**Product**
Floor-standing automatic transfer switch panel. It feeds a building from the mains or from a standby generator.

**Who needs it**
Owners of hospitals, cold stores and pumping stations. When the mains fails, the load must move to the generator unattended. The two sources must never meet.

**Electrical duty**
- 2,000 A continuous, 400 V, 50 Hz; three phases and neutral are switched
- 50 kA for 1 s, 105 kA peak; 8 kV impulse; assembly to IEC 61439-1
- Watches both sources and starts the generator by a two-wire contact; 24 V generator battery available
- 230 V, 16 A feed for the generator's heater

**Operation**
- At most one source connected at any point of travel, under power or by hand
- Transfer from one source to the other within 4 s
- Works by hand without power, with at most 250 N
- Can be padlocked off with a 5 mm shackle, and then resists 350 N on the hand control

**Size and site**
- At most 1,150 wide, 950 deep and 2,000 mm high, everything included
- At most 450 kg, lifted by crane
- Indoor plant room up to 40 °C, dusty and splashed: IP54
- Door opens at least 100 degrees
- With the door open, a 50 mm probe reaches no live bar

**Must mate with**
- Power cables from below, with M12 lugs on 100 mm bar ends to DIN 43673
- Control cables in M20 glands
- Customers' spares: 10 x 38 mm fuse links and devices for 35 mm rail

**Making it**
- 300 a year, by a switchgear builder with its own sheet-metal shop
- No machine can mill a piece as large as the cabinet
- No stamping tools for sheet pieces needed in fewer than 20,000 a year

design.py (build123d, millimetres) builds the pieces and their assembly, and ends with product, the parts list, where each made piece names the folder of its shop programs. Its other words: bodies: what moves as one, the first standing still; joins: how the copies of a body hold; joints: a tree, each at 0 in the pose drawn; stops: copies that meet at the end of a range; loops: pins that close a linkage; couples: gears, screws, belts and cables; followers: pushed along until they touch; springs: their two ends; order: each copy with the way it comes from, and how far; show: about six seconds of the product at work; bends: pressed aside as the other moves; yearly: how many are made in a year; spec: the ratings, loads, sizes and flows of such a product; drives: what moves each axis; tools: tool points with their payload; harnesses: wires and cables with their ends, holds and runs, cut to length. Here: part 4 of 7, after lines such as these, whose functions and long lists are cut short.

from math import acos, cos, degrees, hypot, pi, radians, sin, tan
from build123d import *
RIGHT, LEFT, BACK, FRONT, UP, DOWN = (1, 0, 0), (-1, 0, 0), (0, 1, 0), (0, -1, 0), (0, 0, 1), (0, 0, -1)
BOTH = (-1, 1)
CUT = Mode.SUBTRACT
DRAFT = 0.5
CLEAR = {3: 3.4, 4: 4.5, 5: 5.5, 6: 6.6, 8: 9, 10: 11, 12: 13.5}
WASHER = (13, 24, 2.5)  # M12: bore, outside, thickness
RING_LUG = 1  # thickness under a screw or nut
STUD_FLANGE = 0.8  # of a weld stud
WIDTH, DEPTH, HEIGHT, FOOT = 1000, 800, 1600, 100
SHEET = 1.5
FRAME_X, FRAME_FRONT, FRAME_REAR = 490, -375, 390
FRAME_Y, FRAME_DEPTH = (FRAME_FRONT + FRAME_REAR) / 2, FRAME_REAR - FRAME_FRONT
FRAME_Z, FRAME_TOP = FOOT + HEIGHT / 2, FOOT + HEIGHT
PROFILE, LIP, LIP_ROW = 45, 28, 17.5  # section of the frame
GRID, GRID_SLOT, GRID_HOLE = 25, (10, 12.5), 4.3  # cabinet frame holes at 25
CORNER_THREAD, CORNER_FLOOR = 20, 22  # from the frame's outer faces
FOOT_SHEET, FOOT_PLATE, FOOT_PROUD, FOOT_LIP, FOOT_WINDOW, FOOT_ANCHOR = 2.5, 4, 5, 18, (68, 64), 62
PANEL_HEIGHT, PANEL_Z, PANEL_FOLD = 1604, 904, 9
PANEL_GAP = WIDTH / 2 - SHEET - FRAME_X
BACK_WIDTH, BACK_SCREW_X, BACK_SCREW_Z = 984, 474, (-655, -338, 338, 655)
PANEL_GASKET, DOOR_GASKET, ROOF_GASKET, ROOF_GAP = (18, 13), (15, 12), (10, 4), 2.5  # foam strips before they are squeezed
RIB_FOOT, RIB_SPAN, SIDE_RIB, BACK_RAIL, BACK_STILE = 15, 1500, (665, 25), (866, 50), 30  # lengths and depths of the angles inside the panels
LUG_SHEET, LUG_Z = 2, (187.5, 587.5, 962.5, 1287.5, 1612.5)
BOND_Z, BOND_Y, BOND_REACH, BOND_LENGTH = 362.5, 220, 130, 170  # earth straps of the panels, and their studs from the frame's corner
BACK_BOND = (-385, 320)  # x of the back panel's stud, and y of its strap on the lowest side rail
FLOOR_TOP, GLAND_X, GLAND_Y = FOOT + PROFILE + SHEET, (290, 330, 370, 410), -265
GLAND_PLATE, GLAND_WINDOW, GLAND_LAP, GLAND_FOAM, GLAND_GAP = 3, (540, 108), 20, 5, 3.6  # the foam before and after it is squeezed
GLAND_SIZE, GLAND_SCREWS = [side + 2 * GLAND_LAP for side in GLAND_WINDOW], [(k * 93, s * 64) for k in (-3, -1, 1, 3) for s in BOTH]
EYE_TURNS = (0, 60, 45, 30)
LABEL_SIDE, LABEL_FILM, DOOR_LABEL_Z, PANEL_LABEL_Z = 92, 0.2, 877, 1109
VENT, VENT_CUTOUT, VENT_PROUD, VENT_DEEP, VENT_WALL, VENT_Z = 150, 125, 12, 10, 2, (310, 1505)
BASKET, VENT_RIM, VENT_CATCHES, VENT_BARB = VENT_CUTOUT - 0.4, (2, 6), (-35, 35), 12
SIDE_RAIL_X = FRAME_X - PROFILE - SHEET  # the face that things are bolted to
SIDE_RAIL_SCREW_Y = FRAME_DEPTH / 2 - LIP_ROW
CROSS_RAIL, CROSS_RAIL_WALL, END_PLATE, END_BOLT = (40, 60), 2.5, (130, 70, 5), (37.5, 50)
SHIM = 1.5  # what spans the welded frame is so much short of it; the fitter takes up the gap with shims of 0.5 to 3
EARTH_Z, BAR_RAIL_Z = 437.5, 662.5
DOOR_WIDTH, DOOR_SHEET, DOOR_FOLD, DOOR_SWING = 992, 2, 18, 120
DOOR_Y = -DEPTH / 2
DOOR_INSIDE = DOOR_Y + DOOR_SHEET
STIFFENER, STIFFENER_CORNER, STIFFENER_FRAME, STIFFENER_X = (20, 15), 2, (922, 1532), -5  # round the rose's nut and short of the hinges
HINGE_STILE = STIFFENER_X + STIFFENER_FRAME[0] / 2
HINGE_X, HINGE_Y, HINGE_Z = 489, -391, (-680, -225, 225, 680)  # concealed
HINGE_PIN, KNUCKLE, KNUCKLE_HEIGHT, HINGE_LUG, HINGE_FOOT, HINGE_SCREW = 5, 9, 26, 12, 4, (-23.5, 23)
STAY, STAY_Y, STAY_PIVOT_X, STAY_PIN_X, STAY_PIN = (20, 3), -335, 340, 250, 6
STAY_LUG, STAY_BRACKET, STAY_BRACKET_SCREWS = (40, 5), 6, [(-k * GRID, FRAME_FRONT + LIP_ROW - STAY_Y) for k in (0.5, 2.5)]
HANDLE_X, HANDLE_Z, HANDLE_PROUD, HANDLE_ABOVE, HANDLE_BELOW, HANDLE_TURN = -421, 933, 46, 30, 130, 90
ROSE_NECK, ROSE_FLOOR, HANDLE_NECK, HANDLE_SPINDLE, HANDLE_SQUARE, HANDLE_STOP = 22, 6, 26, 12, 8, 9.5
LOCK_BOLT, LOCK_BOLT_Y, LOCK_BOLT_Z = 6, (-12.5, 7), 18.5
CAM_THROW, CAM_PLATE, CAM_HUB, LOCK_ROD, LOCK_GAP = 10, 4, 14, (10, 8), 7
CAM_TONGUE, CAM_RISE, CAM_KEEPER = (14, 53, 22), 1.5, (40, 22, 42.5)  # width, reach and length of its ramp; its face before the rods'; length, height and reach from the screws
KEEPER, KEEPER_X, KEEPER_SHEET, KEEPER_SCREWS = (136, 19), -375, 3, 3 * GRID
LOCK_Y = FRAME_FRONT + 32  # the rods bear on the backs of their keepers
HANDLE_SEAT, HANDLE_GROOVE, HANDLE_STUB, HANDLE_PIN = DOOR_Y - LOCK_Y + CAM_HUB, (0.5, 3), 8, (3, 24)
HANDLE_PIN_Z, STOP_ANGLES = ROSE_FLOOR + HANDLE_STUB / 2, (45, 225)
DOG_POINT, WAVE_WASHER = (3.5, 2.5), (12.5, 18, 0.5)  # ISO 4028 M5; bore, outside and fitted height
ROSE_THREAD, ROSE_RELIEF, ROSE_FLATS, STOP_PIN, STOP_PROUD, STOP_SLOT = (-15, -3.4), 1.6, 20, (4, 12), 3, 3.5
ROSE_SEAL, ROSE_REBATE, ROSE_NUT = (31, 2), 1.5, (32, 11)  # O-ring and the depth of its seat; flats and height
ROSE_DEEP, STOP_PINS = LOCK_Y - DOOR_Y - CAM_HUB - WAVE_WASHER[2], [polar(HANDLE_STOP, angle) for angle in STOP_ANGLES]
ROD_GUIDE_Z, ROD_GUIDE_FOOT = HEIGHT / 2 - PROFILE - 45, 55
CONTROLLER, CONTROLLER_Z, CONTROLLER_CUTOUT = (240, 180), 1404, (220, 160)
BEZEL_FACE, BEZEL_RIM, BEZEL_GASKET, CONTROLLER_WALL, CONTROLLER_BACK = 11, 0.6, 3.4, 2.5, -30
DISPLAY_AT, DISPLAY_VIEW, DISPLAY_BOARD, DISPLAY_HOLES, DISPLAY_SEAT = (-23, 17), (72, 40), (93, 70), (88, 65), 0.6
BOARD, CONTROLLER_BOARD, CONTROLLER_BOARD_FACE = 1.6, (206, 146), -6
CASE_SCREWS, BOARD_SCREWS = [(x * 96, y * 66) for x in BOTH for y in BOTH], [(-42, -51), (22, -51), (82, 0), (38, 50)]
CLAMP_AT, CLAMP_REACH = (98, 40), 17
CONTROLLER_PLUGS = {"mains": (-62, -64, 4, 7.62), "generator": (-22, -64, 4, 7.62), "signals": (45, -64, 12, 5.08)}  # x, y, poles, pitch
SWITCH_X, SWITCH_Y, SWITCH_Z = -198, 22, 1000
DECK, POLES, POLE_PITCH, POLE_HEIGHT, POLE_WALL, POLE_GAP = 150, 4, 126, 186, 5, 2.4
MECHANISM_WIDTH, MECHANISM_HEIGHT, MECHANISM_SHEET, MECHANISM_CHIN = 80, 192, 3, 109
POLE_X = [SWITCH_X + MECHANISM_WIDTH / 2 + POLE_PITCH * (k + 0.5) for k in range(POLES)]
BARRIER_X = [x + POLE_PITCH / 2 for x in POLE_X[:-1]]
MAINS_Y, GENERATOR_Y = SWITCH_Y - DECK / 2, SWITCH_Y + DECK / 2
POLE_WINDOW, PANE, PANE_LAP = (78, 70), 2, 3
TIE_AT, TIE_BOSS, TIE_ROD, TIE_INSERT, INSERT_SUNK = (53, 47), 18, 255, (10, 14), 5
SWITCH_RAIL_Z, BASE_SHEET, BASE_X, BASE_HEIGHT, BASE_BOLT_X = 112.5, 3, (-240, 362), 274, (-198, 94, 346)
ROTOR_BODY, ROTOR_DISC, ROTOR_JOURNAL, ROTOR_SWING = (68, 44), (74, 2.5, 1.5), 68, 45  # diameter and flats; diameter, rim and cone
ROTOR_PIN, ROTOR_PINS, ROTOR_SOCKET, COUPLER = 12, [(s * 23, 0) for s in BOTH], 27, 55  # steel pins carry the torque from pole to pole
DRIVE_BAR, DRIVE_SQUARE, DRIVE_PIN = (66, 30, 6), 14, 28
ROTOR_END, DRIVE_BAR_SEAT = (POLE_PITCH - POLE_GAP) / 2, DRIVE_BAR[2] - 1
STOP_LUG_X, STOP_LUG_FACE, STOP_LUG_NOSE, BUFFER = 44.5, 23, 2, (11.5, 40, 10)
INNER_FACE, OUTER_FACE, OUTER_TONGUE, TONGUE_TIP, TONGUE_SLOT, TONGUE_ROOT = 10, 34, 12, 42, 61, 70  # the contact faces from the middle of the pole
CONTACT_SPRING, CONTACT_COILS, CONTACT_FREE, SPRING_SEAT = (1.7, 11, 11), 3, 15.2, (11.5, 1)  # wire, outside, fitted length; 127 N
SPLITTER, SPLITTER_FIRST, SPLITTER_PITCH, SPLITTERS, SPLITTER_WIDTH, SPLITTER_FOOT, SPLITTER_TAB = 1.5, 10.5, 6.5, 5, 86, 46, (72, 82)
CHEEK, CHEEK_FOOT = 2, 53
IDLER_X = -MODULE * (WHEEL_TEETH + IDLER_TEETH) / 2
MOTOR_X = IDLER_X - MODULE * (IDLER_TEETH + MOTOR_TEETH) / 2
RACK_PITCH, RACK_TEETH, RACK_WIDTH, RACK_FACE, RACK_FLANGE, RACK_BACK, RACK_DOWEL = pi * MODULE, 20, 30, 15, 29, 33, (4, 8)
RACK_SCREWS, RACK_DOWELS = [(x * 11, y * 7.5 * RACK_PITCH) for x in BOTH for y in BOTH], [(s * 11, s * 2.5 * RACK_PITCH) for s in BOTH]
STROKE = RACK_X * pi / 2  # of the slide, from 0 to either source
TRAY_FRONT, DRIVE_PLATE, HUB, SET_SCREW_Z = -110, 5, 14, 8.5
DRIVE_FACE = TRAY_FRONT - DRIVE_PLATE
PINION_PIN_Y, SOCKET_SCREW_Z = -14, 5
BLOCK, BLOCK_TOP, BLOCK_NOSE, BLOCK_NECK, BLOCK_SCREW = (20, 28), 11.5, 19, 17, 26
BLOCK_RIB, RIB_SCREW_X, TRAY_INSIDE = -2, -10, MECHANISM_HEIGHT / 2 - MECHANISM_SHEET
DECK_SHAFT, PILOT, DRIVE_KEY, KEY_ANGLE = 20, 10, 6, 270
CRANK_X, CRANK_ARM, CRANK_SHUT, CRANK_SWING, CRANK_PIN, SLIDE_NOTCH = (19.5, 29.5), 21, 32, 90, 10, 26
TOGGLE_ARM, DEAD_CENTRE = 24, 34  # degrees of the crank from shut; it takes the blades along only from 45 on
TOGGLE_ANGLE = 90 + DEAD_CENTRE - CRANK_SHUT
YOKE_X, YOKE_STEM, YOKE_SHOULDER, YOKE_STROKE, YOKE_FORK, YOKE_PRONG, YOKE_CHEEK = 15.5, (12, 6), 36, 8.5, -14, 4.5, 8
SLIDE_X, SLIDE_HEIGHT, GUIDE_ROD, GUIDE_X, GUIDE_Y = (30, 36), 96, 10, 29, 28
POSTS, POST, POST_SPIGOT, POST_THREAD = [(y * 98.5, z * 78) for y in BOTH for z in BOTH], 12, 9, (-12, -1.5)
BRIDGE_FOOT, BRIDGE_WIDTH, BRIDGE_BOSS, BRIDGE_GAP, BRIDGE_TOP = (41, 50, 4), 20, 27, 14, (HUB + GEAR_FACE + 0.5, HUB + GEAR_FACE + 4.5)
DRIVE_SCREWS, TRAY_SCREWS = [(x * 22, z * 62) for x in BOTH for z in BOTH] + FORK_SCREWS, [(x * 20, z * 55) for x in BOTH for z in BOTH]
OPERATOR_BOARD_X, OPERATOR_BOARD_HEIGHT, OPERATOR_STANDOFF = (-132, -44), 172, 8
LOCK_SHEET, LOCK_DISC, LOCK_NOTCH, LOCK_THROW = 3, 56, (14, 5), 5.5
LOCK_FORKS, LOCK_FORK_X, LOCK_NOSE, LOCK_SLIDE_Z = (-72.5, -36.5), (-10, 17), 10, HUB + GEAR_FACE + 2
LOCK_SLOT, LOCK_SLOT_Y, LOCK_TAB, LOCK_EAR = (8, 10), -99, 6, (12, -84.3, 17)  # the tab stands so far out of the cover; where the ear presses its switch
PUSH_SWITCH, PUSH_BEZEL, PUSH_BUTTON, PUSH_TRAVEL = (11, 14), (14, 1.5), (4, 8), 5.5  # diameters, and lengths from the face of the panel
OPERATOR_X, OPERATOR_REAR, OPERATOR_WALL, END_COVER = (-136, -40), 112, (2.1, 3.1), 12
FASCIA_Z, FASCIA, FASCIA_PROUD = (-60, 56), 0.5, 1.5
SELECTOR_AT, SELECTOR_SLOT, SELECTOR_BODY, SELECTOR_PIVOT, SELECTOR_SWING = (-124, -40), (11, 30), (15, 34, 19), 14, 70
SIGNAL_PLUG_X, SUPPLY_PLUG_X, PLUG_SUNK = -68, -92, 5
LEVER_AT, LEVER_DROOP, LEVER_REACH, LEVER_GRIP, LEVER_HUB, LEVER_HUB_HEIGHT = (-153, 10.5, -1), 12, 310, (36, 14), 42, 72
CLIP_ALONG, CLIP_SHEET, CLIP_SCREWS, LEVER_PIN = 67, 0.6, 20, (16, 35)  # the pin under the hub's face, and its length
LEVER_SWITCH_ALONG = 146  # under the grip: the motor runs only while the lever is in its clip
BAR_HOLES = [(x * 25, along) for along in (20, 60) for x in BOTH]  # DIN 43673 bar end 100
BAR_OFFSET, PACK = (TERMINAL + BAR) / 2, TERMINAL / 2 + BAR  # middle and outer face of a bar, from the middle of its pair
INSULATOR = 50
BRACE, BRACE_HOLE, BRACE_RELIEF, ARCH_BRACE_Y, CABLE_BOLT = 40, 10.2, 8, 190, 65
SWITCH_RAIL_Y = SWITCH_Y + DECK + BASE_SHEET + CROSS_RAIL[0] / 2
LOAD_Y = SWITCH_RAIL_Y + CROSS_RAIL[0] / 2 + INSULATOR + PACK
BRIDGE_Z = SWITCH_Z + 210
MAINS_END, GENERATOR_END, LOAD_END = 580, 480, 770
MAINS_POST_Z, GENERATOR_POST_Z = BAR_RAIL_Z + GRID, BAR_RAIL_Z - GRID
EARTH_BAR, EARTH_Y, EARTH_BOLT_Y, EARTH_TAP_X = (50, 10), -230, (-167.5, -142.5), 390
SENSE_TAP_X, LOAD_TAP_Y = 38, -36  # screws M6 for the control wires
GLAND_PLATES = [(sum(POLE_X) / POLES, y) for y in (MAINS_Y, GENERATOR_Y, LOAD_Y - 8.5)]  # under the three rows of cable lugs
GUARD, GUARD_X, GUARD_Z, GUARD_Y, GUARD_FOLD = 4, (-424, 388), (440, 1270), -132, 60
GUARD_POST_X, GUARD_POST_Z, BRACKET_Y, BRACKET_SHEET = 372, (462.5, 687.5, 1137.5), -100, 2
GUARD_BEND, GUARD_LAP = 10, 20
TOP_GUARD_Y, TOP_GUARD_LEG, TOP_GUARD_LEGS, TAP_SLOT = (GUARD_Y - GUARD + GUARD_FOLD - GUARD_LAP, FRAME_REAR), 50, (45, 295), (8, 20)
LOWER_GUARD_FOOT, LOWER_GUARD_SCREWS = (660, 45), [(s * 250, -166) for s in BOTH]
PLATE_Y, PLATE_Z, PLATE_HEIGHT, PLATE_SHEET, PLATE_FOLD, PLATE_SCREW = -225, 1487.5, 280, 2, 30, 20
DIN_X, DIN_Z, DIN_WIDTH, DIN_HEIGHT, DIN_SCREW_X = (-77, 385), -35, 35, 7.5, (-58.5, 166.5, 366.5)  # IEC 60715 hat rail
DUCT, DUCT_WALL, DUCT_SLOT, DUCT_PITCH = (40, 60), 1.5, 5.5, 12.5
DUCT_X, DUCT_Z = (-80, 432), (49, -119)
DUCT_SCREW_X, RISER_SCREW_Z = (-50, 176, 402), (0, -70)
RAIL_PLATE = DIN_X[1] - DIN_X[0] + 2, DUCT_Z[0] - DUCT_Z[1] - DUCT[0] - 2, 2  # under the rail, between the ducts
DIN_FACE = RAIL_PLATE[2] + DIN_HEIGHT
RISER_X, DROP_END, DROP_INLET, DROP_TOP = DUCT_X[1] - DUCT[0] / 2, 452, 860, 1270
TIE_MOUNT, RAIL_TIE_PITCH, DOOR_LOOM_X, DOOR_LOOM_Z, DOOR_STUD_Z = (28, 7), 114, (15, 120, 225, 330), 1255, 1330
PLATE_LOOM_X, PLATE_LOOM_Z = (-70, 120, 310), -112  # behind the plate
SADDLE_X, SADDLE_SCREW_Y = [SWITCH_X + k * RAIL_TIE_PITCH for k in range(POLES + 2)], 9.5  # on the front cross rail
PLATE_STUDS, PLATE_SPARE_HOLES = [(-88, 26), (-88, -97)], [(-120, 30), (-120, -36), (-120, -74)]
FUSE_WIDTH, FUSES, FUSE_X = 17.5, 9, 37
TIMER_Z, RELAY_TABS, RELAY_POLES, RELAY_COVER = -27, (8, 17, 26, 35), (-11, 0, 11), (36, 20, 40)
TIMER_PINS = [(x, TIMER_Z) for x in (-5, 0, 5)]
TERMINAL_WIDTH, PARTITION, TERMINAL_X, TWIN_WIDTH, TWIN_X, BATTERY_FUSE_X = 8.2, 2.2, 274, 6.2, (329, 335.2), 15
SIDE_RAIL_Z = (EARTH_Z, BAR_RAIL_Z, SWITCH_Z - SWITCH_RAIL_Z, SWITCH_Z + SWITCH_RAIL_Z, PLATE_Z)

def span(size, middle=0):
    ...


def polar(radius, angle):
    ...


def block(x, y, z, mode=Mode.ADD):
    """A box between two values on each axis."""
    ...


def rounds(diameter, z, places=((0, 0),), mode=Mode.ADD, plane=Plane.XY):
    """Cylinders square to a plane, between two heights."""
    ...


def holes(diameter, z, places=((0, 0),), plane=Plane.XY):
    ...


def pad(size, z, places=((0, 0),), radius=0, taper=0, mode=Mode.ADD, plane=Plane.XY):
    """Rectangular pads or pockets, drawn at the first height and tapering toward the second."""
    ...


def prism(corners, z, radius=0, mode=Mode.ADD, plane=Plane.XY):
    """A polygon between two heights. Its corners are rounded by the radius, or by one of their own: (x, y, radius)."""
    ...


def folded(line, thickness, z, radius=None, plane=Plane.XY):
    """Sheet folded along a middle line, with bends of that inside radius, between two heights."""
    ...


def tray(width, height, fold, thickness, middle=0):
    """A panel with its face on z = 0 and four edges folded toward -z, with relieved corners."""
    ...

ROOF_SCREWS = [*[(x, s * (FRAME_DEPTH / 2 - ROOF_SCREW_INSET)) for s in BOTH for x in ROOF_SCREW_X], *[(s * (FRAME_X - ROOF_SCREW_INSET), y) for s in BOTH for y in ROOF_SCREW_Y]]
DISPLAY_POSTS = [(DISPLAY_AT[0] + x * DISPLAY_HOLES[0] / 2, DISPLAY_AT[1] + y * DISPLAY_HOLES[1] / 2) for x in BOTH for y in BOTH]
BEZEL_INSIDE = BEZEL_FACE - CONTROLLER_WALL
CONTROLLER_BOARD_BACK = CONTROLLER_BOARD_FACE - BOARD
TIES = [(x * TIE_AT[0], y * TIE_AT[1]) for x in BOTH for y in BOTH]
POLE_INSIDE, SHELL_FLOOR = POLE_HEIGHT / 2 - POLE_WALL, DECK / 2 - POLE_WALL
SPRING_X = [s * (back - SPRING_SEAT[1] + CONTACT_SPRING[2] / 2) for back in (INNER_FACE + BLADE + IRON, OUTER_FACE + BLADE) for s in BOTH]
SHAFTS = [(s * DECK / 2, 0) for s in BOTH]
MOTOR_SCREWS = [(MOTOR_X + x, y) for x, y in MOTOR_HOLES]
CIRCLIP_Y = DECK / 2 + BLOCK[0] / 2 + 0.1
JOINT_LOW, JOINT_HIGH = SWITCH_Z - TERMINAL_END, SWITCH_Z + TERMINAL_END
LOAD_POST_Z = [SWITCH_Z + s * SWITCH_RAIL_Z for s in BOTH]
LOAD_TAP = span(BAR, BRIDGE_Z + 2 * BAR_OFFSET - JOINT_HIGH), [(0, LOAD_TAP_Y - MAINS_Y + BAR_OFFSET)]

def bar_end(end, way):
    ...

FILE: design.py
def make_lower_guard():
    """Closes the room of the cable lugs from baffle to baffle. It laps over the guard, shares its lowest posts and stands on the floor, on whose top z = 0 lies."""
    (width, reach), y, post, hem = LOWER_GUARD_FOOT, GUARD_Y - 1.5 * GUARD, GUARD_POST_Z[0] - FLOOR_TOP, GUARD + GUARD_BEND + 2
    with BuildPart() as guard:
        block(GUARD_X, span(GUARD, y), (hem, post + GUARD_LAP))
        block(span(2 * GUARD_X[0]), span(GUARD, y), (hem, DROP_END - 2 - FLOOR_TOP))
        folded([(y - reach, GUARD / 2), (y, GUARD / 2), (y, post)], GUARD, span(width), GUARD_BEND, Plane.YZ)
        holes(8, span(GUARD, -y), [(s * GUARD_POST_X, post) for s in BOTH], Plane.XZ)
        holes(8, (0, GUARD), LOWER_GUARD_SCREWS)
    return guard.part


def make_guard_bracket():
    """One leg lies on a side rail, at x = 0; the other carries a post of the guard and, on the right, the duct."""
    t, post = BRACKET_SHEET, SIDE_RAIL_X - GUARD_POST_X
    with BuildPart() as bracket:
        folded([(t / 2, PLATE_SCREW + GRID + 10), (t / 2, t / 2), (post + 12, t / 2)], t, span(30))
        holes(6, (0, t), [(PLATE_SCREW + k * GRID, 0) for k in (0, 1)], Plane.YZ)
        holes(CLEAR[6], (-t, 0), [(post, 0)], Plane.XZ)
        holes(3.3, (-t, 0), [(SIDE_RAIL_X - RISER_X, 0)], Plane.XZ)
    return bracket.part


# Control plate and what it carries. Rail devices have z = 0 on the front of the rail's lips.

DUCT_SCREWS = [*[(x, z) for z in DUCT_Z for x in DUCT_SCREW_X], *[(RISER_X, z) for z in RISER_SCREW_Z]]
DIN_SCREWS = [(x, DIN_Z) for x in DIN_SCREW_X]
CROSS_DUCT, RISER = DUCT_X[1] - DUCT_X[0], DUCT_Z[0] - DUCT_Z[1] - DUCT[0] - 1
DROP, DROP_Z = DROP_TOP - DROP_END, (DROP_TOP + DROP_END) / 2


def make_control_plate():
    face = (-PLATE_SHEET, 0)
    with BuildPart() as plate:
        tray(2 * SIDE_RAIL_X - SHIM, PLATE_HEIGHT, PLATE_FOLD, PLATE_SHEET, -SHIM / 2)
        holes(CLEAR[6], span(2 * SIDE_RAIL_X), [(s * GRID, -PLATE_SCREW) for s in BOTH], Plane.YZ)
        holes(3.3, face, DUCT_SCREWS + PLATE_SPARE_HOLES + DIN_SCREWS)
        holes(6, face, PLATE_STUDS)
    return plate.part


def make_rail_plate():
    length, height, sheet = RAIL_PLATE
    with BuildPart() as plate:
        pad((length, height), (0, sheet), [(sum(DIN_X) / 2, DIN_Z)], 2)
        holes(CLEAR[4], (0, sheet), DIN_SCREWS)
    return plate.part


def make_din_rail():
    length, top = DIN_X[1] - DIN_X[0], DIN_HEIGHT - 0.5
    with BuildPart() as rail:
        folded([(-DIN_WIDTH / 2, top), (-13, top), (-13, 0.5), (13, 0.5), (13, top), (DIN_WIDTH / 2, top)], 1, span(length), 0.5, Plane.YZ)
        with BuildSketch():
            with GridLocations(GRID, 0, int(length // GRID), 1):
                SlotOverall(15, 5.3)
        extrude(amount=1, mode=CUT)
    return rail.part


def make_duct(length, screws, openings=(), inlets=()):
    """Slotted duct along x, with a bead inside each finger's tip. Openings (x, side) are fingers broken out; inlets are cut in its floor."""
    (width, height), slots = DUCT, int(length // DUCT_PITCH) - 1
    outer, inner, top = width / 2, width / 2 - DUCT_WALL, height - DUCT_WALL
    half = [(outer, 0), (outer, top), (inner - 1, top), (inner - 1, top - 2), (inner, top - 2), (inner, DUCT_WALL)]
    with BuildPart() as duct:
        prism([*half, *[(-y, z) for y, z in half[::-1]]], span(length), plane=Plane.YZ)
        pad((DUCT_SLOT, width), (10, height), [((k - (slots - 1) / 2) * DUCT_PITCH, 0) for k in range(slots)], mode=CUT)
        for x, side in openings:
            block(span(2 * inner, x), (0, side * width), (DUCT_WALL, height), CUT)
        for x in inlets:
            pad((2 * width, width - 10), (0, DUCT_WALL), [(x, 0)], 5, mode=CUT)
        holes(CLEAR[4], (0, DUCT_WALL), [(x, 0) for x in screws])
    return duct.part


def make_duct_lid(length):
    width, height = DUCT
    leg, under = width / 2 - DUCT_WALL - 1, height - DUCT_WALL
    half = [(width / 2, height), (width / 2, under), (leg, under), (leg, under - 2), (leg + 0.8, under - 2), (leg, under - 5), (leg - 1, under - 5), (leg - 1, under)]
    with BuildPart() as lid:
        prism([*[(-y, z) for y, z in half], *half[::-1]], span(length), plane=Plane.YZ)
    return lid.part


def rail_device(width, outline):
    """A body of that side view, with a DIN foot: a recess on the rail's lips and a hook behind each."""
    prism(outline, span(width), plane=Plane.YZ)
    block(span(width), span(DIN_WIDTH - 3), (-6, 0), CUT)
    block(span(width), span(DIN_WIDTH + 0.2), (-1.1, 0), CUT)


def stepped(*steps):
    """A side view that is alike above and below, from (half height, depth) of each step."""
    half, depth = [], -5
    for y, z in steps:
        half += [(y, depth), (y, z)]
        depth = z
    return [*half, *[(-y, z) for y, z in half[::-1]]]


def clamp_ways(size, y, z, screw_y, screw_z, sides=BOTH):
    """The mouth of a screw clamp in the top or bottom face, and the well of its screw in the front."""
    for side in sides:
        block(span(size), (side * y, side * (y - 8)), span(size + 1, z), CUT)
        holes(size, (screw_z - 3, screw_z), [(0, side * screw_y)])
        pad((size - 1, 0.8), (screw_z - 4, screw_z), [(0, side * screw_y)], mode=CUT)


def make_fuse_holder():
    width, nose, face = FUSE_WIDTH - 0.1, 22.5, 58
    with BuildPart() as holder:
        rail_device(width, stepped((39, 43), (nose, face)))
        clamp_ways(6, 39, 22, 30, 43)
        prism([(nose, face), (nose - 1, face + 6), (7, face + 6), (9, face)], span(width), plane=Plane.YZ)  # the grip of the fuse link's carrier
        pad((FUSE_WIDTH - 2, 20), (face - 1, face), [(0, -5)], mode=CUT)  # the seam round the carrier
        pad((FUSE_WIDTH - 3, 18.5), (face - 1, face + 0.5), [(0, -5)], 0.5)
    return holder.part


def make_rail_terminal():
    with BuildPart() as terminal:
        rail_device(TERMINAL_WIDTH - 0.1, stepped((22, 30), (15, 40)))
        clamp_ways(5, 22, 18, 9.5, 40)
        pad((5, 5), (34, 40), mode=CUT)
        pad((TERMINAL_WIDTH, 1.2), (38, 40), [(0, s * 4.2) for s in BOTH], mode=CUT)  # marker grooves
    return terminal.part


def make_twin_terminal():
    with BuildPart() as terminal:
        rail_device(TWIN_WIDTH - 0.1, stepped((32, 30), (16, 56)))
        clamp_ways(4, 32, 16, 25, 30)
        clamp_ways(4, 16, 42, 8, 56)
        pad((TWIN_WIDTH, 7), (53, 56), mode=CUT)  # the channel for a bridge, and its socket
        holes(3, (47, 53))
    return terminal.part


def make_partition():
    with BuildPart() as partition:
        rail_device(PARTITION - 0.1, stepped((22, 30), (16, 41)))
    return partition.part


def make_end_stop():
    with BuildPart() as stop:
        rail_device(9, stepped((22, 26), (14, 34)))
        holes(5, (28, 34))
        pad((9, 2), (32, 34), [(0, s * y) for s in BOTH for y in (5, 10)], mode=CUT)  # marker grooves
    return stop.part


def make_start_relay_socket():
    with BuildPart() as socket:
        rail_device(15.8, [(38, -5), (38, 24), (28, 24), (28, 40), (18, 40), (18, 54), (8, 54), (8, 22), (-38, 22), (-38, -5)])
        for y, z in ((38, 24), (28, 40), (18, 54)):
            clamp_ways(4.5, y, z - 9, y - 5, z, (1,))
        for z in (7, 15):
            clamp_ways(4.5, 38, z, 35, 22, (-1,))
        prism([(8, 50), (8, 72), (-4, 72), (-4, 54), (-20, 54), (-20, 50)], span(13), plane=Plane.YZ)  # retaining lever
        pad((11, 8), (71, 72), [(0, 2)], mode=CUT)
        holes(2, (67, 71), [(s * 3, 2) for s in BOTH])
        holes(2, (16, 22), TIMER_PINS)
    return socket.part


def make_start_relay():
    with BuildPart() as relay:
        pad((12.6, 29), (22, 50), [(0, -6.5)], 1)
    return relay.part


def make_timer_module():
    with BuildPart() as timer:
        pad((15.4, 10), (22, 62), [(0, TIMER_Z)], 1)
        rounds(2, (17, 22), TIMER_PINS)
        holes(6, (61, 62), [(0, TIMER_Z)])
        rounds(5, (61, 62), [(0, TIMER_Z)])  # the slotted knob that sets the time
        pad((5.5, 0.8), (60.5, 62), [(0, TIMER_Z)], mode=CUT)
    return timer.part


def make_supply_relay():
    """Its header lies with the tabs downward, and carries the magnet."""
    width, foot, depth = RELAY_COVER
    with BuildPart() as relay:
        block(span(width + 2), (-foot - 6, -foot), (2, depth + 1))
        block(span(width - 6), (-foot, foot - 3), (5, depth - 10))
        for x in RELAY_POLES:
            for z in RELAY_TABS[x == 0:]:
                block(span(4.8, x), (-foot - 14, -foot - 6), span(0.5, z))
    return relay.part


def make_supply_relay_cover():
    width, foot, depth = RELAY_COVER
    with BuildPart() as cover:
        block(span(width), (-foot, foot + 1), (0, depth))
        rail_device(width + 12, [(foot + 1, -5), (foot + 1, 2), (-foot, 2), (-foot, -5)])  # its foot stands out on both sides
        block(span(width - 3), (-foot, foot - 0.5), (3, depth - 1.5), CUT)
    return cover.part


def make_supply_relay_contacts():
    """Three leaves on the armature show through the cover."""
    width, foot, depth = RELAY_COVER
    with BuildPart() as contacts:
        block(span(width - 8), (2, 5), (depth - 10, depth - 5))
        pad((6, foot - 2), (depth - 5.6, depth - 5), [(x, -4) for x in RELAY_POLES])
        rounds(4, (depth - 6.5, depth - 4), [(x, -10) for x in RELAY_POLES])
    return contacts.part


# Where the copies stand

def facing(at, way, turn=0):
    """A piece's z points that way, and its y upward where it can."""
    across = Vector(RIGHT) if way[2] else Vector(UP).cross(Vector(way))
    return Plane(at, across, way).location * Rot(0, 0, turn)


def cornered(at, x_way, y_way):
    return Plane(at, x_way, Vector(x_way).cross(Vector(y_way))).location


def corner(sx, sy, z, inward=0):
    return sx * (FRAME_X - inward), FRAME_Y + sy * (FRAME_DEPTH / 2 - inward), z


def in_corner(sx, sy, z, inward=0, up=1):
    """For pieces that are alike on both sides of their corner."""
    return cornered(corner(sx, sy, z, inward), *[(-sx, 0, 0), (0, -sy, 0)][::sx * sy * up])


def upright(sx, sy):
    return cornered(corner(sx, sy, FRAME_Z), (-sx, 0, 0), (0, -sy, 0))


def on(base, places, z=0, flip=False):
    return [base * Pos(x, y, z) * Rot(0, 180 * flip, 0) for x, y in places]


def raised(places, height):
    return [place * Pos(0, 0, height) for place in places]


def behind(places, depth):
    """The far side of what is that thick."""
    return [place * Pos(0, 0, -depth) * Rot(0, 180, 0) for place in places]


def on_spindle(y):
    return facing((SWITCH_X, SWITCH_Y + y, SWITCH_Z), FRONT)


def on_side_rail(side, y, z):
    """On the face of a left side rail, or on the shim of a right one."""
    return facing((side * SIDE_RAIL_X - SHIM * (side > 0), y, z), (-side, 0, 0))


CORNERS = [(sx, sy) for sx in BOTH for sy in BOTH]
LEVELS = [(FOOT, 1), (FRAME_TOP, -1)]
FEET = [in_corner(sx, sy, 0, -FOOT_PROUD) for sx, sy in CORNERS]
EYES = [facing(corner(sx, sy, FRAME_TOP, CORNER_THREAD), UP, turn) for (sx, sy), turn in zip(CORNERS, EYE_TURNS)]
FLOOR = Pos(0, 0, FLOOR_TOP)
GLANDS, GLAND_SEATS = on(FLOOR, [(x, GLAND_Y) for x in GLAND_X]), on(FLOOR, GLAND_PLATES, GLAND_GAP)
SIDE_RAILS = [facing((s * SIDE_RAIL_X, FRAME_Y, z), (-s, 0, 0)) for z in SIDE_RAIL_Z for s in BOTH]
SIDES = [facing((s * WIDTH / 2, FRAME_Y, PANEL_Z), (s, 0, 0)) for s in BOTH]
LUGS = [(sx, sy, z) for sx, sy in CORNERS for z in LUG_Z]
SIDE_INSIDE, BACK_INSIDE, RIB_LEVELS = FRAME_X + PANEL_GAP, DEPTH / 2 - SHEET, [(FRAME_Z - up * RIB_SPAN / 2, up) for up in BOTH]
VENTS = [side * Pos(0, z - PANEL_Z) for side in SIDES for z in VENT_Z]
BACK_SCREWS = [facing((s * BACK_SCREW_X, FRAME_REAR, FRAME_Z + z), BACK) for s in BOTH for z in BACK_SCREW_Z]
PANEL_STUDS = [*[facing((s * SIDE_INSIDE, FRAME_REAR - BOND_REACH, BOND_Z), (-s, 0, 0)) for s in BOTH],
               facing((BOND_REACH - FRAME_X, BOND_Y, FRAME_TOP + ROOF_GAP), DOWN), facing((BACK_BOND[0], BACK_INSIDE, EARTH_Z - GRID), FRONT)]
BOND_SCREWS = [*[facing((s * (FRAME_X - LIP_ROW), FRAME_REAR - PROFILE, BOND_Z), FRONT) for s in BOTH],
               facing((PROFILE - FRAME_X, BOND_Y, FRAME_TOP - LIP_ROW), RIGHT, 90), on_side_rail(-1, BACK_BOND[1], EARTH_Z - GRID)]

HINGES = [Pos(HINGE_X, HINGE_Y, FRAME_Z + z) for z in HINGE_Z]
HINGE_SCREWS = [facing((HINGE_X + HINGE_SCREW[0], FRAME_FRONT, FRAME_Z + z + s * HINGE_SCREW[1]), FRONT) for z in HINGE_Z for s in BOTH]
HANDLE, CAM = facing((HANDLE_X, DOOR_Y, HANDLE_Z), FRONT), facing((HANDLE_X, LOCK_Y, HANDLE_Z), FRONT)
ROD_PIVOTS = [CAM * Rot(0, 0, turn) * Pos(-CAM_THROW, CAM_THROW) for turn in (0, 180)]
STAY_PINS = [Pos(x, STAY_Y, FRAME_TOP - PROFILE - STAY_BRACKET) for x in (STAY_PIVOT_X, STAY_PIN_X)]
KEEPERS = [Location((KEEPER_X, FRAME_FRONT + LIP_ROW, z), (0, turn, 0)) for z, turn in ((FRAME_TOP - PROFILE, 180), (FLOOR_TOP, 0))]
MIDDLE_KEEPER = on_side_rail(-1, LOCK_Y - CAM_RISE - KEEPER_SHEET + CAM_KEEPER[2], SWITCH_Z - SWITCH_RAIL_Z - GRID / 2) * Rot(0, 0, 90)
ROD_GUIDES = [facing((HANDLE_X, DOOR_INSIDE, FRAME_Z + s * ROD_GUIDE_Z), BACK, turn) for s, turn in ((1, 0), (-1, 180))]
STIFFENER_Y = DOOR_INSIDE + STIFFENER[1] / 2
DOOR_STUD = facing((HINGE_STILE - STIFFENER[0], STIFFENER_Y, DOOR_STUD_Z), LEFT)
CONSOLE = facing((0, DOOR_Y, CONTROLLER_Z), FRONT)
CLAMPS = [CONSOLE * Rot(0, 0, turn) * Pos(CLAMP_AT[0], s * CLAMP_AT[1], CONTROLLER_BACK) for turn in (0, 180) for s in BOTH]

DECK_Y = (MAINS_Y, GENERATOR_Y)
POLE_CENTRES = [(x, y, SWITCH_Z) for y in DECK_Y for x in POLE_X]
ROTORS = [Location(centre, (0 if centre[1] == MAINS_Y else 180 - ROTOR_SWING, 0, 0)) for centre in POLE_CENTRES]
BLADES = [rotor * Plane((s * face, 0, 0), BACK, (s, 0, 0)).location for rotor in ROTORS for face in (INNER_FACE, OUTER_FACE) for s in BOTH]
ROTOR_AXES = [rotor * Plane.YZ.location for rotor in ROTORS]
DRIVE_BARS = raised(ROTOR_AXES[::POLES], DRIVE_BAR_SEAT - DRIVE_BAR[2] - ROTOR_END)
BUFFER_SEATS = [Location((x + STOP_LUG_X + BUFFER[0] / 2, y, z), (0 if y == MAINS_Y else 180, 0, 0)) for x, y, z in POLE_CENTRES]
CHUTES = [facing(centre, way, turn) for centre in POLE_CENTRES for way, turn in ((BACK, 0), (FRONT, 180))]
POLE_FRONTS = [facing(centre, FRONT) for centre in POLE_CENTRES[:POLES]]
BASE_Y = SWITCH_Y + DECK + BASE_SHEET
TIE_NUTS = [facing((pole + x, BASE_Y, SWITCH_Z + z), BACK) for pole in POLE_X for x, z in TIES]
TRAY_BOLTS = [facing((SWITCH_X + x, BASE_Y, SWITCH_Z + z), BACK) for x, z in TRAY_SCREWS]
FLANK = facing((SWITCH_X, SWITCH_Y, SWITCH_Z), RIGHT)
SLIDE = FLANK * Pos(0, STROKE)
DECKS = [(FLANK * Rot(0, 0, 180 * opened) * Pos(-DECK / 2, 0), opened) for opened in (0, 1)]
CRANKS = [deck * Rot(0, 0, CRANK_SHUT - opened * CRANK_SWING) for deck, opened in DECKS]
DECK_SHAFTS = [deck * Rot(0, 0, KEY_ANGLE - opened * ROTOR_SWING) for deck, opened in DECKS]
YOKES = [deck * Pos(0, 0, YOKE_X) for deck, _ in DECKS]
SPRING_SEATS = [yoke * Pos(0, YOKE_SHOULDER) * Rot(-90, 0, 0) for yoke in YOKES]
ROLLERS = [crank * Pos(*polar(TOGGLE_ARM, TOGGLE_ANGLE), YOKE_X) for crank in CRANKS]
GUIDE_RODS = [Pos(SWITCH_X + GUIDE_X, SWITCH_Y + s * GUIDE_Y, SWITCH_Z) for s in BOTH]
DRIVE, FACE = on_spindle(DRIVE_FACE), on_spindle(-DECK)
MOTOR_SEAT, IDLER = DRIVE * Pos(MOTOR_X, 0, -DRIVE_PLATE), DRIVE * Pos(IDLER_X, 0)
OPERATOR_PLUGS = [DRIVE * Pos(SIGNAL_PLUG_X, OPERATOR_BOARD_HEIGHT / 2), *[DRIVE * Pos(x, PLUG_SUNK - OPERATOR_BOARD_HEIGHT / 2) * Rot(0, 0, 180) for x in (SUPPLY_PLUG_X, SIGNAL_PLUG_X)]]
SELECTOR = FACE * Pos(*SELECTOR_AT, FASCIA_PROUD)
LEVER = facing(Vector(SWITCH_X, SWITCH_Y, SWITCH_Z) + LEVER_AT, LEFT, -LEVER_DROOP)
CLIP = LEVER * Pos(CLIP_ALONG, 0, LEVER_AT[0] - OPERATOR_X[0] + END_COVER)
LEVER_SWITCH, LOCK_SWITCH = CLIP * Pos(LEVER_SWITCH_ALONG - CLIP_ALONG, 0), DRIVE * Location((LOCK_EAR[0], LOCK_FORKS[0] - LOCK_SHEET / 2, LOCK_EAR[2]), (90, 0, 0))
LEVER_PRESSED = PUSH_BUTTON[1] - (OPERATOR_X[0] - END_COVER - LEVER_AT[0])

SOURCES = [(MAINS_Y, MAINS_POST_Z), (GENERATOR_Y, GENERATOR_POST_Z)]
CROSS_RAILS = [*[(y + PACK + INSULATOR + CROSS_RAIL[0] / 2, z) for y, z in SOURCES], *[(SWITCH_RAIL_Y, z) for z in LOAD_POST_Z]]
SLEEVES = [(k, x) for k in range(len(CROSS_RAILS)) for x in (*POLE_X, *BASE_BOLT_X * (k >= len(SOURCES)))]
RAIL_BOLTS = [(s, y + side * b, z) for y, z in CROSS_RAILS for s in BOTH for side in BOTH for b in END_BOLT if (y + b - FRAME_Y) % GRID == 0]
BASE_BOLTS = [facing((x, SWITCH_Y + DECK, z), FRONT) for x in BASE_BOLT_X for z in LOAD_POST_Z]
SOURCE_POSTS = [facing((x, y + PACK + INSULATOR, z), FRONT) for y, z in SOURCES for x in POLE_X]
LOAD_POSTS = [facing((x, LOAD_Y - PACK - INSULATOR, z), BACK) for z in LOAD_POST_Z for x in POLE_X]
ARCH_BOLTS = [Pos(x, ARCH_BRACE_Y, BRIDGE_Z + BAR_OFFSET + PACK) for x in POLE_X]
CABLE_ENDS = [(MAINS_Y, MAINS_END), (GENERATOR_Y, GENERATOR_END), (LOAD_Y, LOAD_END)]
BAR_JOINTS = [*[(y, z, way) for z, way in ((JOINT_LOW, 1), (JOINT_HIGH, -1)) for y in DECK_Y], *[(y, z, 1) for y, z in CABLE_ENDS]]
BAR_BOLTS = [facing((pole + x, y - PACK, z), FRONT) for y, end, way in BAR_JOINTS for pole in POLE_X for x, z in bar_end(end, way)]
TERMINAL_BOLTS = (len(BAR_JOINTS) - len(CABLE_ENDS)) * POLES * len(BAR_HOLES)
TAPS = [*[facing((x + SENSE_TAP_X, y + s * PACK, z), (0, s, 0)) for (y, z), s in zip(SOURCES, (1, -1)) for x in POLE_X],
        *[Pos(x, LOAD_TAP_Y, JOINT_HIGH + LOAD_TAP[0][1]) for x in (POLE_X[0], POLE_X[-1])], facing((EARTH_TAP_X, EARTH_Y - EARTH_BAR[1] / 2, EARTH_Z), FRONT)]
DOOR_TIES = [facing((x, DOOR_INSIDE, DOOR_LOOM_Z), BACK) for x in DOOR_LOOM_X]
RAIL_TIES = [facing((x, CROSS_RAILS[0][0], MAINS_POST_Z + CROSS_RAIL[1] / 2), UP) for x in SADDLE_X]
PLATE_TIES = [facing((x, PLATE_Y + PLATE_SHEET, PLATE_Z + PLATE_LOOM_Z), BACK) for x in PLATE_LOOM_X]
EARTH_BOLTS = [facing((s * (SIDE_RAIL_X - EARTH_BAR[1]), y, EARTH_Z), (-s, 0, 0)) for s in BOTH for y in EARTH_BOLT_Y]

GUARD_POSTS = [facing((s * GUARD_POST_X, BRACKET_Y, z), FRONT) for s in BOTH for z in GUARD_POST_Z]
GUARD_SEATS = [facing((s * GUARD_POST_X, GUARD_Y - GUARD * (1 + (z == GUARD_POST_Z[0])), z), FRONT) for s in BOTH for z in GUARD_POST_Z]
GUARD_FEET = [*[facing((s * (SIDE_RAIL_X - GUARD), y, GUARD_POST_Z[-1]), (-s, 0, 0)) for s in BOTH for y in TOP_GUARD_LEGS], *on(FLOOR, LOWER_GUARD_SCREWS, GUARD)]
PLATE = facing((0, PLATE_Y, PLATE_Z), FRONT)
PLATE_SCREWS = [(s, PLATE_Y + PLATE_SCREW, PLATE_Z + k * GRID) for s in BOTH for k in BOTH]
CROSS_DUCTS = on(PLATE, [(sum(DUCT_X) / 2, z) for z in DUCT_Z])
RISER_DUCT, DROP_DUCT = PLATE * Pos(RISER_X, sum(DUCT_Z) / 2) * Rot(0, 0, 90), facing((RISER_X, BRACKET_Y, DROP_Z), FRONT, 90)
DUCT_JOINT, DUCT_HOLES = RISER_X - sum(DUCT_X) / 2, [x - sum(DUCT_X) / 2 for x in DUCT_SCREW_X]
FUSE_XS = [FUSE_X + k * FUSE_WIDTH for k in range(FUSES)]


def on_rail(xs):
    return on(PLATE, [(x, DIN_Z) for x in xs], DIN_FACE)


AT = {
    # Frame and feet
    "Lock upright": [upright(-1, -1)],
    "Hinge upright": [upright(1, -1)],
    "Rear upright": [upright(s, 1) for s in BOTH],
    "Width rail": [cornered((0, FRAME_Y + s * FRAME_DEPTH / 2, z), (0, -s, 0), (0, 0, up)) for z, up in LEVELS for s in BOTH],
    "Depth rail": [cornered((s * FRAME_X, FRAME_Y, z), (-s, 0, 0), (0, 0, up)) for z, up in LEVELS for s in BOTH],
    "Frame corner": [in_corner(sx, sy, z, up=up) for z, up in LEVELS for sx, sy in CORNERS],
    "Foot wall": FEET,
    "Foot plate": [foot * Pos(0, 0, z) for foot in FEET for z in (0, FOOT - FOOT_PLATE)],
    "Foot bolt": [facing(corner(sx, sy, FOOT - FOOT_PLATE, CORNER_THREAD), DOWN) for sx, sy in CORNERS],
    "Floor": raised([FLOOR], -SHEET),
    "Floor strap": [cornered((0, (near + far - RIB_FOOT) / 2, FLOOR_TOP - SHEET), BACK, DOWN) for (_, near), (_, far) in zip(GLAND_PLATES, GLAND_PLATES[1:])],
    "Gland plate": GLAND_SEATS,
    "Gland gasket": behind(GLAND_SEATS, 0),
    "Gland plate screw": [screw for seat in GLAND_SEATS for screw in on(seat, GLAND_SCREWS, GLAND_PLATE)],
    "Cable gland": GLANDS,
    "Gland nut": behind(GLANDS, SHEET),
    "Side rail": SIDE_RAILS,
    "Side rail screw": [rail * Pos(x * SIDE_RAIL_SCREW_Y, y * GRID) for rail in SIDE_RAILS for x in BOTH for y in BOTH],
    "Cross rail": [Pos(0, y, z) for y, z in CROSS_RAILS],
    "Rail sleeve": [facing((x, CROSS_RAILS[k][0] - CROSS_RAIL[0] / 2, CROSS_RAILS[k][1]), BACK) for k, x in SLEEVES],
    "Cross rail end": [on_side_rail(s, y, z) for y, z in CROSS_RAILS for s in BOTH],
    "Rail bolt": raised([on_side_rail(*bolt) for bolt in RAIL_BOLTS], END_PLATE[2]),
    "Rail nut": [facing((s * (SIDE_RAIL_X + SHEET), y, z), (s, 0, 0)) for s, y, z in RAIL_BOLTS],
    "Shim": [*[facing((SIDE_RAIL_X, y, z), LEFT) for s, y, z in RAIL_BOLTS + PLATE_SCREWS if s > 0],
             *[facing((sx * (FRAME_X - LIP_ROW), FRAME_REAR - PROFILE, z), FRONT) for sx, sy, z in LUGS if sy > 0]],
    # Panels
    "Side panel": SIDES,
    "Panel lug": [Plane((sx * SIDE_INSIDE, corner(sx, sy, z, PROFILE + SHIM * (sy > 0))[1], z), (0, -sy, 0), (-sx, 0, 0)).location for sx, sy, z in LUGS],
    "Lug screw": [facing((sx * (FRAME_X - LIP_ROW), corner(sx, sy, z, PROFILE + SHIM * (sy > 0) + LUG_SHEET)[1], z), (0, -sy, 0)) for sx, sy, z in LUGS],
    "Side rib": [cornered((s * SIDE_INSIDE, FRAME_Y, z), (0, 0, up), (-s, 0, 0)) for s in BOTH for z, up in RIB_LEVELS],
    "Side baffle": [cornered((s * SIDE_INSIDE, GUARD_Y - GUARD / 2, 0), (0, s, 0), (-s, 0, 0)) for s in BOTH],
    "Side gasket": [facing((s * SIDE_INSIDE, FRAME_Y, FRAME_Z), (-s, 0, 0)) for s in BOTH],
    "Vent frame": VENTS,
    "Vent gasket": behind(VENTS, -VENT_RIM[0]),
    "Filter mat": raised(VENTS, VENT_WALL - VENT_DEEP),
    "Vent grille": VENTS,

    "Back panel": [facing((0, DEPTH / 2, PANEL_Z), BACK)],
    "Back rail": [cornered((0, BACK_INSIDE, z), (0, 0, up), FRONT) for z, up in RIB_LEVELS],
    "Back stile": [cornered((s * BACK_RAIL[0] / 2, BACK_INSIDE, FRAME_Z), (s, 0, 0), FRONT) for s in BOTH],
    "Back gasket": [facing((0, BACK_INSIDE, FRAME_Z), FRONT)],
    "Back nut": behind(BACK_SCREWS, SHEET),
    "Back spacer": BACK_SCREWS,
    "Back screw": raised(BACK_SCREWS, PANEL_GAP + SHEET),
    "Roof": [Pos(0, FRAME_Y, FRAME_TOP + ROOF_GAP)],
    "Roof gasket": [facing((0, FRAME_Y, FRAME_TOP + ROOF_GAP), DOWN)],
    "Roof washer": EYES,
    "Roof spacer": on(Pos(0, FRAME_Y, FRAME_TOP), ROOF_SCREWS),
    "Roof screw": on(Pos(0, FRAME_Y, FRAME_TOP), ROOF_SCREWS, ROOF_GAP + DOOR_SHEET),
    "Eye washer": raised(EYES, ROOF_GAP + DOOR_SHEET),
    "Eye bolt": raised(EYES, ROOF_GAP + DOOR_SHEET + WASHER[2]),
    "Panel stud": PANEL_STUDS,
    "Panel stud nut": raised(PANEL_STUDS, STUD_FLANGE + RING_LUG),
    "Earth strap screw": raised(BOND_SCREWS, RING_LUG),
    "Warning label": [facing((0, DOOR_Y, DOOR_LABEL_Z), FRONT), *[side * Pos(0, PANEL_LABEL_Z - PANEL_Z) for side in SIDES], facing((0, DEPTH / 2, PANEL_LABEL_Z), BACK)],
    # Door
    "Door": [facing((0, DOOR_Y, PANEL_Z), FRONT)],
    "Door stile": [Pos(x, STIFFENER_Y, FRAME_Z) for x in span(STIFFENER_FRAME[0] - STIFFENER[0], STIFFENER_X)],
    "Door rail": [Location((STIFFENER_X, STIFFENER_Y, z), (0, 90, 0)) for z in span(STIFFENER_FRAME[1] - STIFFENER[0], FRAME_Z)],
    "Door gasket": [facing((STIFFENER_X, DOOR_INSIDE + STIFFENER[1], FRAME_Z), BACK)],
    "Hinge leaf": HINGES,
    "Hinge lug": [hinge * Pos(0, 0, z) for hinge in HINGES for z in (KNUCKLE_HEIGHT / 2, -KNUCKLE_HEIGHT / 2 - 1 - HINGE_LUG)],
    "Hinge pin": raised(HINGES, -25),
    "Hinge nut": behind(HINGE_SCREWS, SHEET),
    "Hinge screw": raised(HINGE_SCREWS, HINGE_FOOT),
    "Stay lug": STAY_PINS[:1],
    "Stay bracket": STAY_PINS[1:],
    "Stay bracket screw": on(STAY_PINS[1], STAY_BRACKET_SCREWS, flip=True),
    "Door stay": raised(STAY_PINS[:1], -STAY[1] - 0.15),
    "Stay screw": behind(STAY_PINS, 0),
    "Handle rose": [HANDLE],
    "Rose seal": raised([HANDLE], ROSE_REBATE / 2),
    "Rose nut": [HANDLE * Pos(0, 0, -DOOR_SHEET) * Rot(0, 180, 30)],
    "Door handle": [HANDLE],
    "Handle spindle": [HANDLE],
    "Handle pin": [HANDLE * Pos(-HANDLE_PIN[1] / 2, 0, HANDLE_PIN_Z) * Rot(0, 90, 0)],
    "Handle stop pin": on(HANDLE, STOP_PINS, ROSE_FLOOR - STOP_PROUD),
    "Key cylinder": raised([HANDLE], HANDLE_PROUD),
    "Key plug": raised([HANDLE], HANDLE_PROUD),
    "Lock bolt": raised([HANDLE], LOCK_BOLT_Z),
    "Handle seal": raised([HANDLE], sum(HANDLE_GROOVE) / 2),
    "Handle wave washer": raised([CAM], CAM_HUB),
    "Latch cam": [CAM],
    "Cam set screw": [CAM * Pos(HANDLE_SQUARE / 2 - 0.05 + 8 - DOG_POINT[1], 0, CAM_HUB / 2) * Rot(0, 90, 0)],
    "Upper lock rod": ROD_PIVOTS[:1],
    "Lower lock rod": ROD_PIVOTS[1:],
    "Rod screw": behind(ROD_PIVOTS, CAM_PLATE),
    "Rod guide": ROD_GUIDES,
    "Lock keeper": KEEPERS,
    "Cam keeper": [MIDDLE_KEEPER],
    "Keeper screw": [*[keeper * Pos(x, 0, KEEPER_SHEET) for keeper in KEEPERS for x in span(KEEPER_SCREWS)], *on(MIDDLE_KEEPER, [(x, 0) for x in span(GRID)], KEEPER_SHEET)],
    "Door stud": [DOOR_STUD],
    "Door stud nut": raised([DOOR_STUD], STUD_FLANGE + RING_LUG),
    "Tie mount": DOOR_TIES + PLATE_TIES,
    "Tie saddle": RAIL_TIES,
    "Saddle screw": [saddle * Pos(0, SADDLE_SCREW_Y, 2.5) for saddle in RAIL_TIES],
    # Controller
    "Controller bezel": [CONSOLE],
    "Display window": on(CONSOLE, [DISPLAY_AT], BEZEL_FACE - 1),
    "Keypad": raised([CONSOLE], BEZEL_INSIDE),
    "Display": on(CONSOLE, [DISPLAY_AT], DISPLAY_SEAT),
    "Display screw": on(CONSOLE, DISPLAY_POSTS, DISPLAY_SEAT - BOARD, True),
    "Controller board": raised([CONSOLE], CONTROLLER_BOARD_BACK),
    "Display socket": on(CONSOLE, [DISPLAY_AT], CONTROLLER_BOARD_FACE),
    "Controller board screw": on(CONSOLE, BOARD_SCREWS, CONTROLLER_BOARD_BACK, True),
    "Voltage plug": on(CONSOLE, [CONTROLLER_PLUGS[name][:2] for name in ("mains", "generator")], CONTROLLER_BOARD_BACK, True),
    "Control plug": on(CONSOLE, [CONTROLLER_PLUGS["signals"][:2]], CONTROLLER_BOARD_BACK, True),
    "Controller case": [CONSOLE],
    "Case screw": on(CONSOLE, CASE_SCREWS, CONTROLLER_BOARD_BACK - CONTROLLER_WALL, True),
    "Controller gasket": [CONSOLE],
    "Controller clamp": CLAMPS,
    "Clamp screw": behind(CLAMPS, SHEET),
    # Poles: the mains deck first, then the generator deck
    "Switch base": [facing((0, BASE_Y, SWITCH_Z), FRONT)],
    "Pole front": POLE_FRONTS,
    "Pole shell": [facing((x, y, SWITCH_Z), way) for y, way in ((MAINS_Y, BACK), (GENERATOR_Y, FRONT), (GENERATOR_Y, BACK)) for x in POLE_X],
    "Pole pane": raised(POLE_FRONTS, DECK / 2 - PANE),
    "Tie insert": [insert for front in POLE_FRONTS for insert in on(front, TIES, INSERT_SUNK)],
    "Tie rod": raised(TIE_NUTS, MAINS_Y - TIE_INSERT[1] + 1 + TIE_ROD - BASE_Y),
    "Tie nut": TIE_NUTS,
    "Terminal": [facing(centre, FRONT, turn) for centre in POLE_CENTRES for turn in (0, 180)],
    "Rotor": ROTORS,
    "Rotor buffer": [seat * Rot(0, turn, 0) * Location((0, SHELL_FLOOR - BUFFER[1], STOP_LUG_FACE + BUFFER[2] / 2), (-DRAFT, 0, 0)) for seat in BUFFER_SEATS for turn in (0, 180)],
    "Blade": BLADES,
    "Blade iron": [blade for k, blade in enumerate(BLADES) if k % 4 < 2],
    "Contact spring": [axis * Pos(0, 0, x - CONTACT_SPRING[2] / 2) for axis in ROTOR_AXES for x in SPRING_X],
    "Rotor coupler": [pin for k, axis in enumerate(ROTOR_AXES, 1) if k % POLES for pin in on(axis, ROTOR_PINS, ROTOR_END - ROTOR_SOCKET)],
    "Drive bar": DRIVE_BARS,
    "Drive pin": [pin for bar in DRIVE_BARS for pin in on(bar, ROTOR_PINS)],
    "Splitter plate": [chute * Pos(0, 0, SPLITTER_FIRST + k * SPLITTER_PITCH) for chute in CHUTES for k in range(SPLITTERS)],
    "Chute cheek": [chute * Plane.YZ.offset(x).location for chute in CHUTES for x in (-SPLITTER_WIDTH / 2 - CHEEK, SPLITTER_WIDTH / 2)],
    "Phase barrier": [facing((x, SWITCH_Y, SWITCH_Z), RIGHT) for x in BARRIER_X],
    # Mechanism
    "Mechanism tray": raised([FLANK], MECHANISM_WIDTH / 2),
    "Tray nut": behind(TRAY_BOLTS, BASE_SHEET + MECHANISM_SHEET),
    "Drive plate nut": on(DRIVE, DRIVE_SCREWS, -DRIVE_PLATE - MECHANISM_SHEET, True),
    "Tray screw": TRAY_BOLTS,
    "Mechanism post": on(FLANK, POSTS),
    "Side plate": raised([FLANK], -MECHANISM_WIDTH / 2),
    "Guide rod": GUIDE_RODS,
    "Guide rod screw": [rod * Rot(turn, 0, 0) * Pos(0, 0, MECHANISM_HEIGHT / 2) for turn in (0, 180) for rod in GUIDE_RODS],
    "Interlock slide": [SLIDE],
    "Slide rack": [SLIDE],
    "Rack screw": on(SLIDE, RACK_SCREWS, SLIDE_X[1]),
    "Rack dowel": on(SLIDE, RACK_DOWELS, SLIDE_X[1] - RACK_DOWEL[1]),
    "Deck shaft": DECK_SHAFTS,
    "Drive key": DECK_SHAFTS,
    "Crank": CRANKS,
    "Crank pin": [crank * Pos(CRANK_ARM, 0, CRANK_X[0]) for crank in CRANKS],
    "Toggle pin": [crank * Pos(*polar(TOGGLE_ARM, TOGGLE_ANGLE), CRANK_X[1] - 18) for crank in CRANKS],
    "Toggle roller": ROLLERS,
    "Roller bush": raised(ROLLERS, -YOKE_STEM[1] / 2),
    "Toggle yoke": YOKES,
    "Toggle spring": SPRING_SEATS,
    "Inner toggle spring": SPRING_SEATS,
    "Bearing block": on(FLANK, SHAFTS),
    "Block screw": on(FLANK, [(y, s * BLOCK_SCREW) for y, _ in SHAFTS for s in BOTH], -MECHANISM_WIDTH / 2, True),
    "Rib screw": [facing((SWITCH_X + RIB_SCREW_X, y, SWITCH_Z + s * MECHANISM_HEIGHT / 2), (0, 0, s)) for y in DECK_Y for s in BOTH],
    "Spindle bush": [on_spindle(y + BLOCK[0] / 2) for y, _ in SHAFTS],
    "Pilot bush": on(FLANK, SHAFTS, BLOCK_NOSE - 8),
    "Spindle": [on_spindle(0)],
    "Spindle circlip": [on_spindle(CIRCLIP_Y + 1.05)],
    "Rack pinion": [on_spindle(0)],
    "Hub pin": [on_spindle(PINION_PIN_Y) * Rot(0, 90, 0) * Pos(0, 0, 12)],
    # Motor operator
    "Drive plate": [DRIVE],
    "Drive plate screw": [DRIVE * Pos(x, y, LOCK_SHEET * (y < 0)) for x, y in DRIVE_SCREWS],
    "Flanged bush": [DRIVE],
    "Motor gearbox": [MOTOR_SEAT],
    "Motor case": [MOTOR_SEAT],
    "Motor shaft": [MOTOR_SEAT],
    "Motor screw": on(DRIVE, MOTOR_SCREWS, BRIDGE_FOOT[2]),
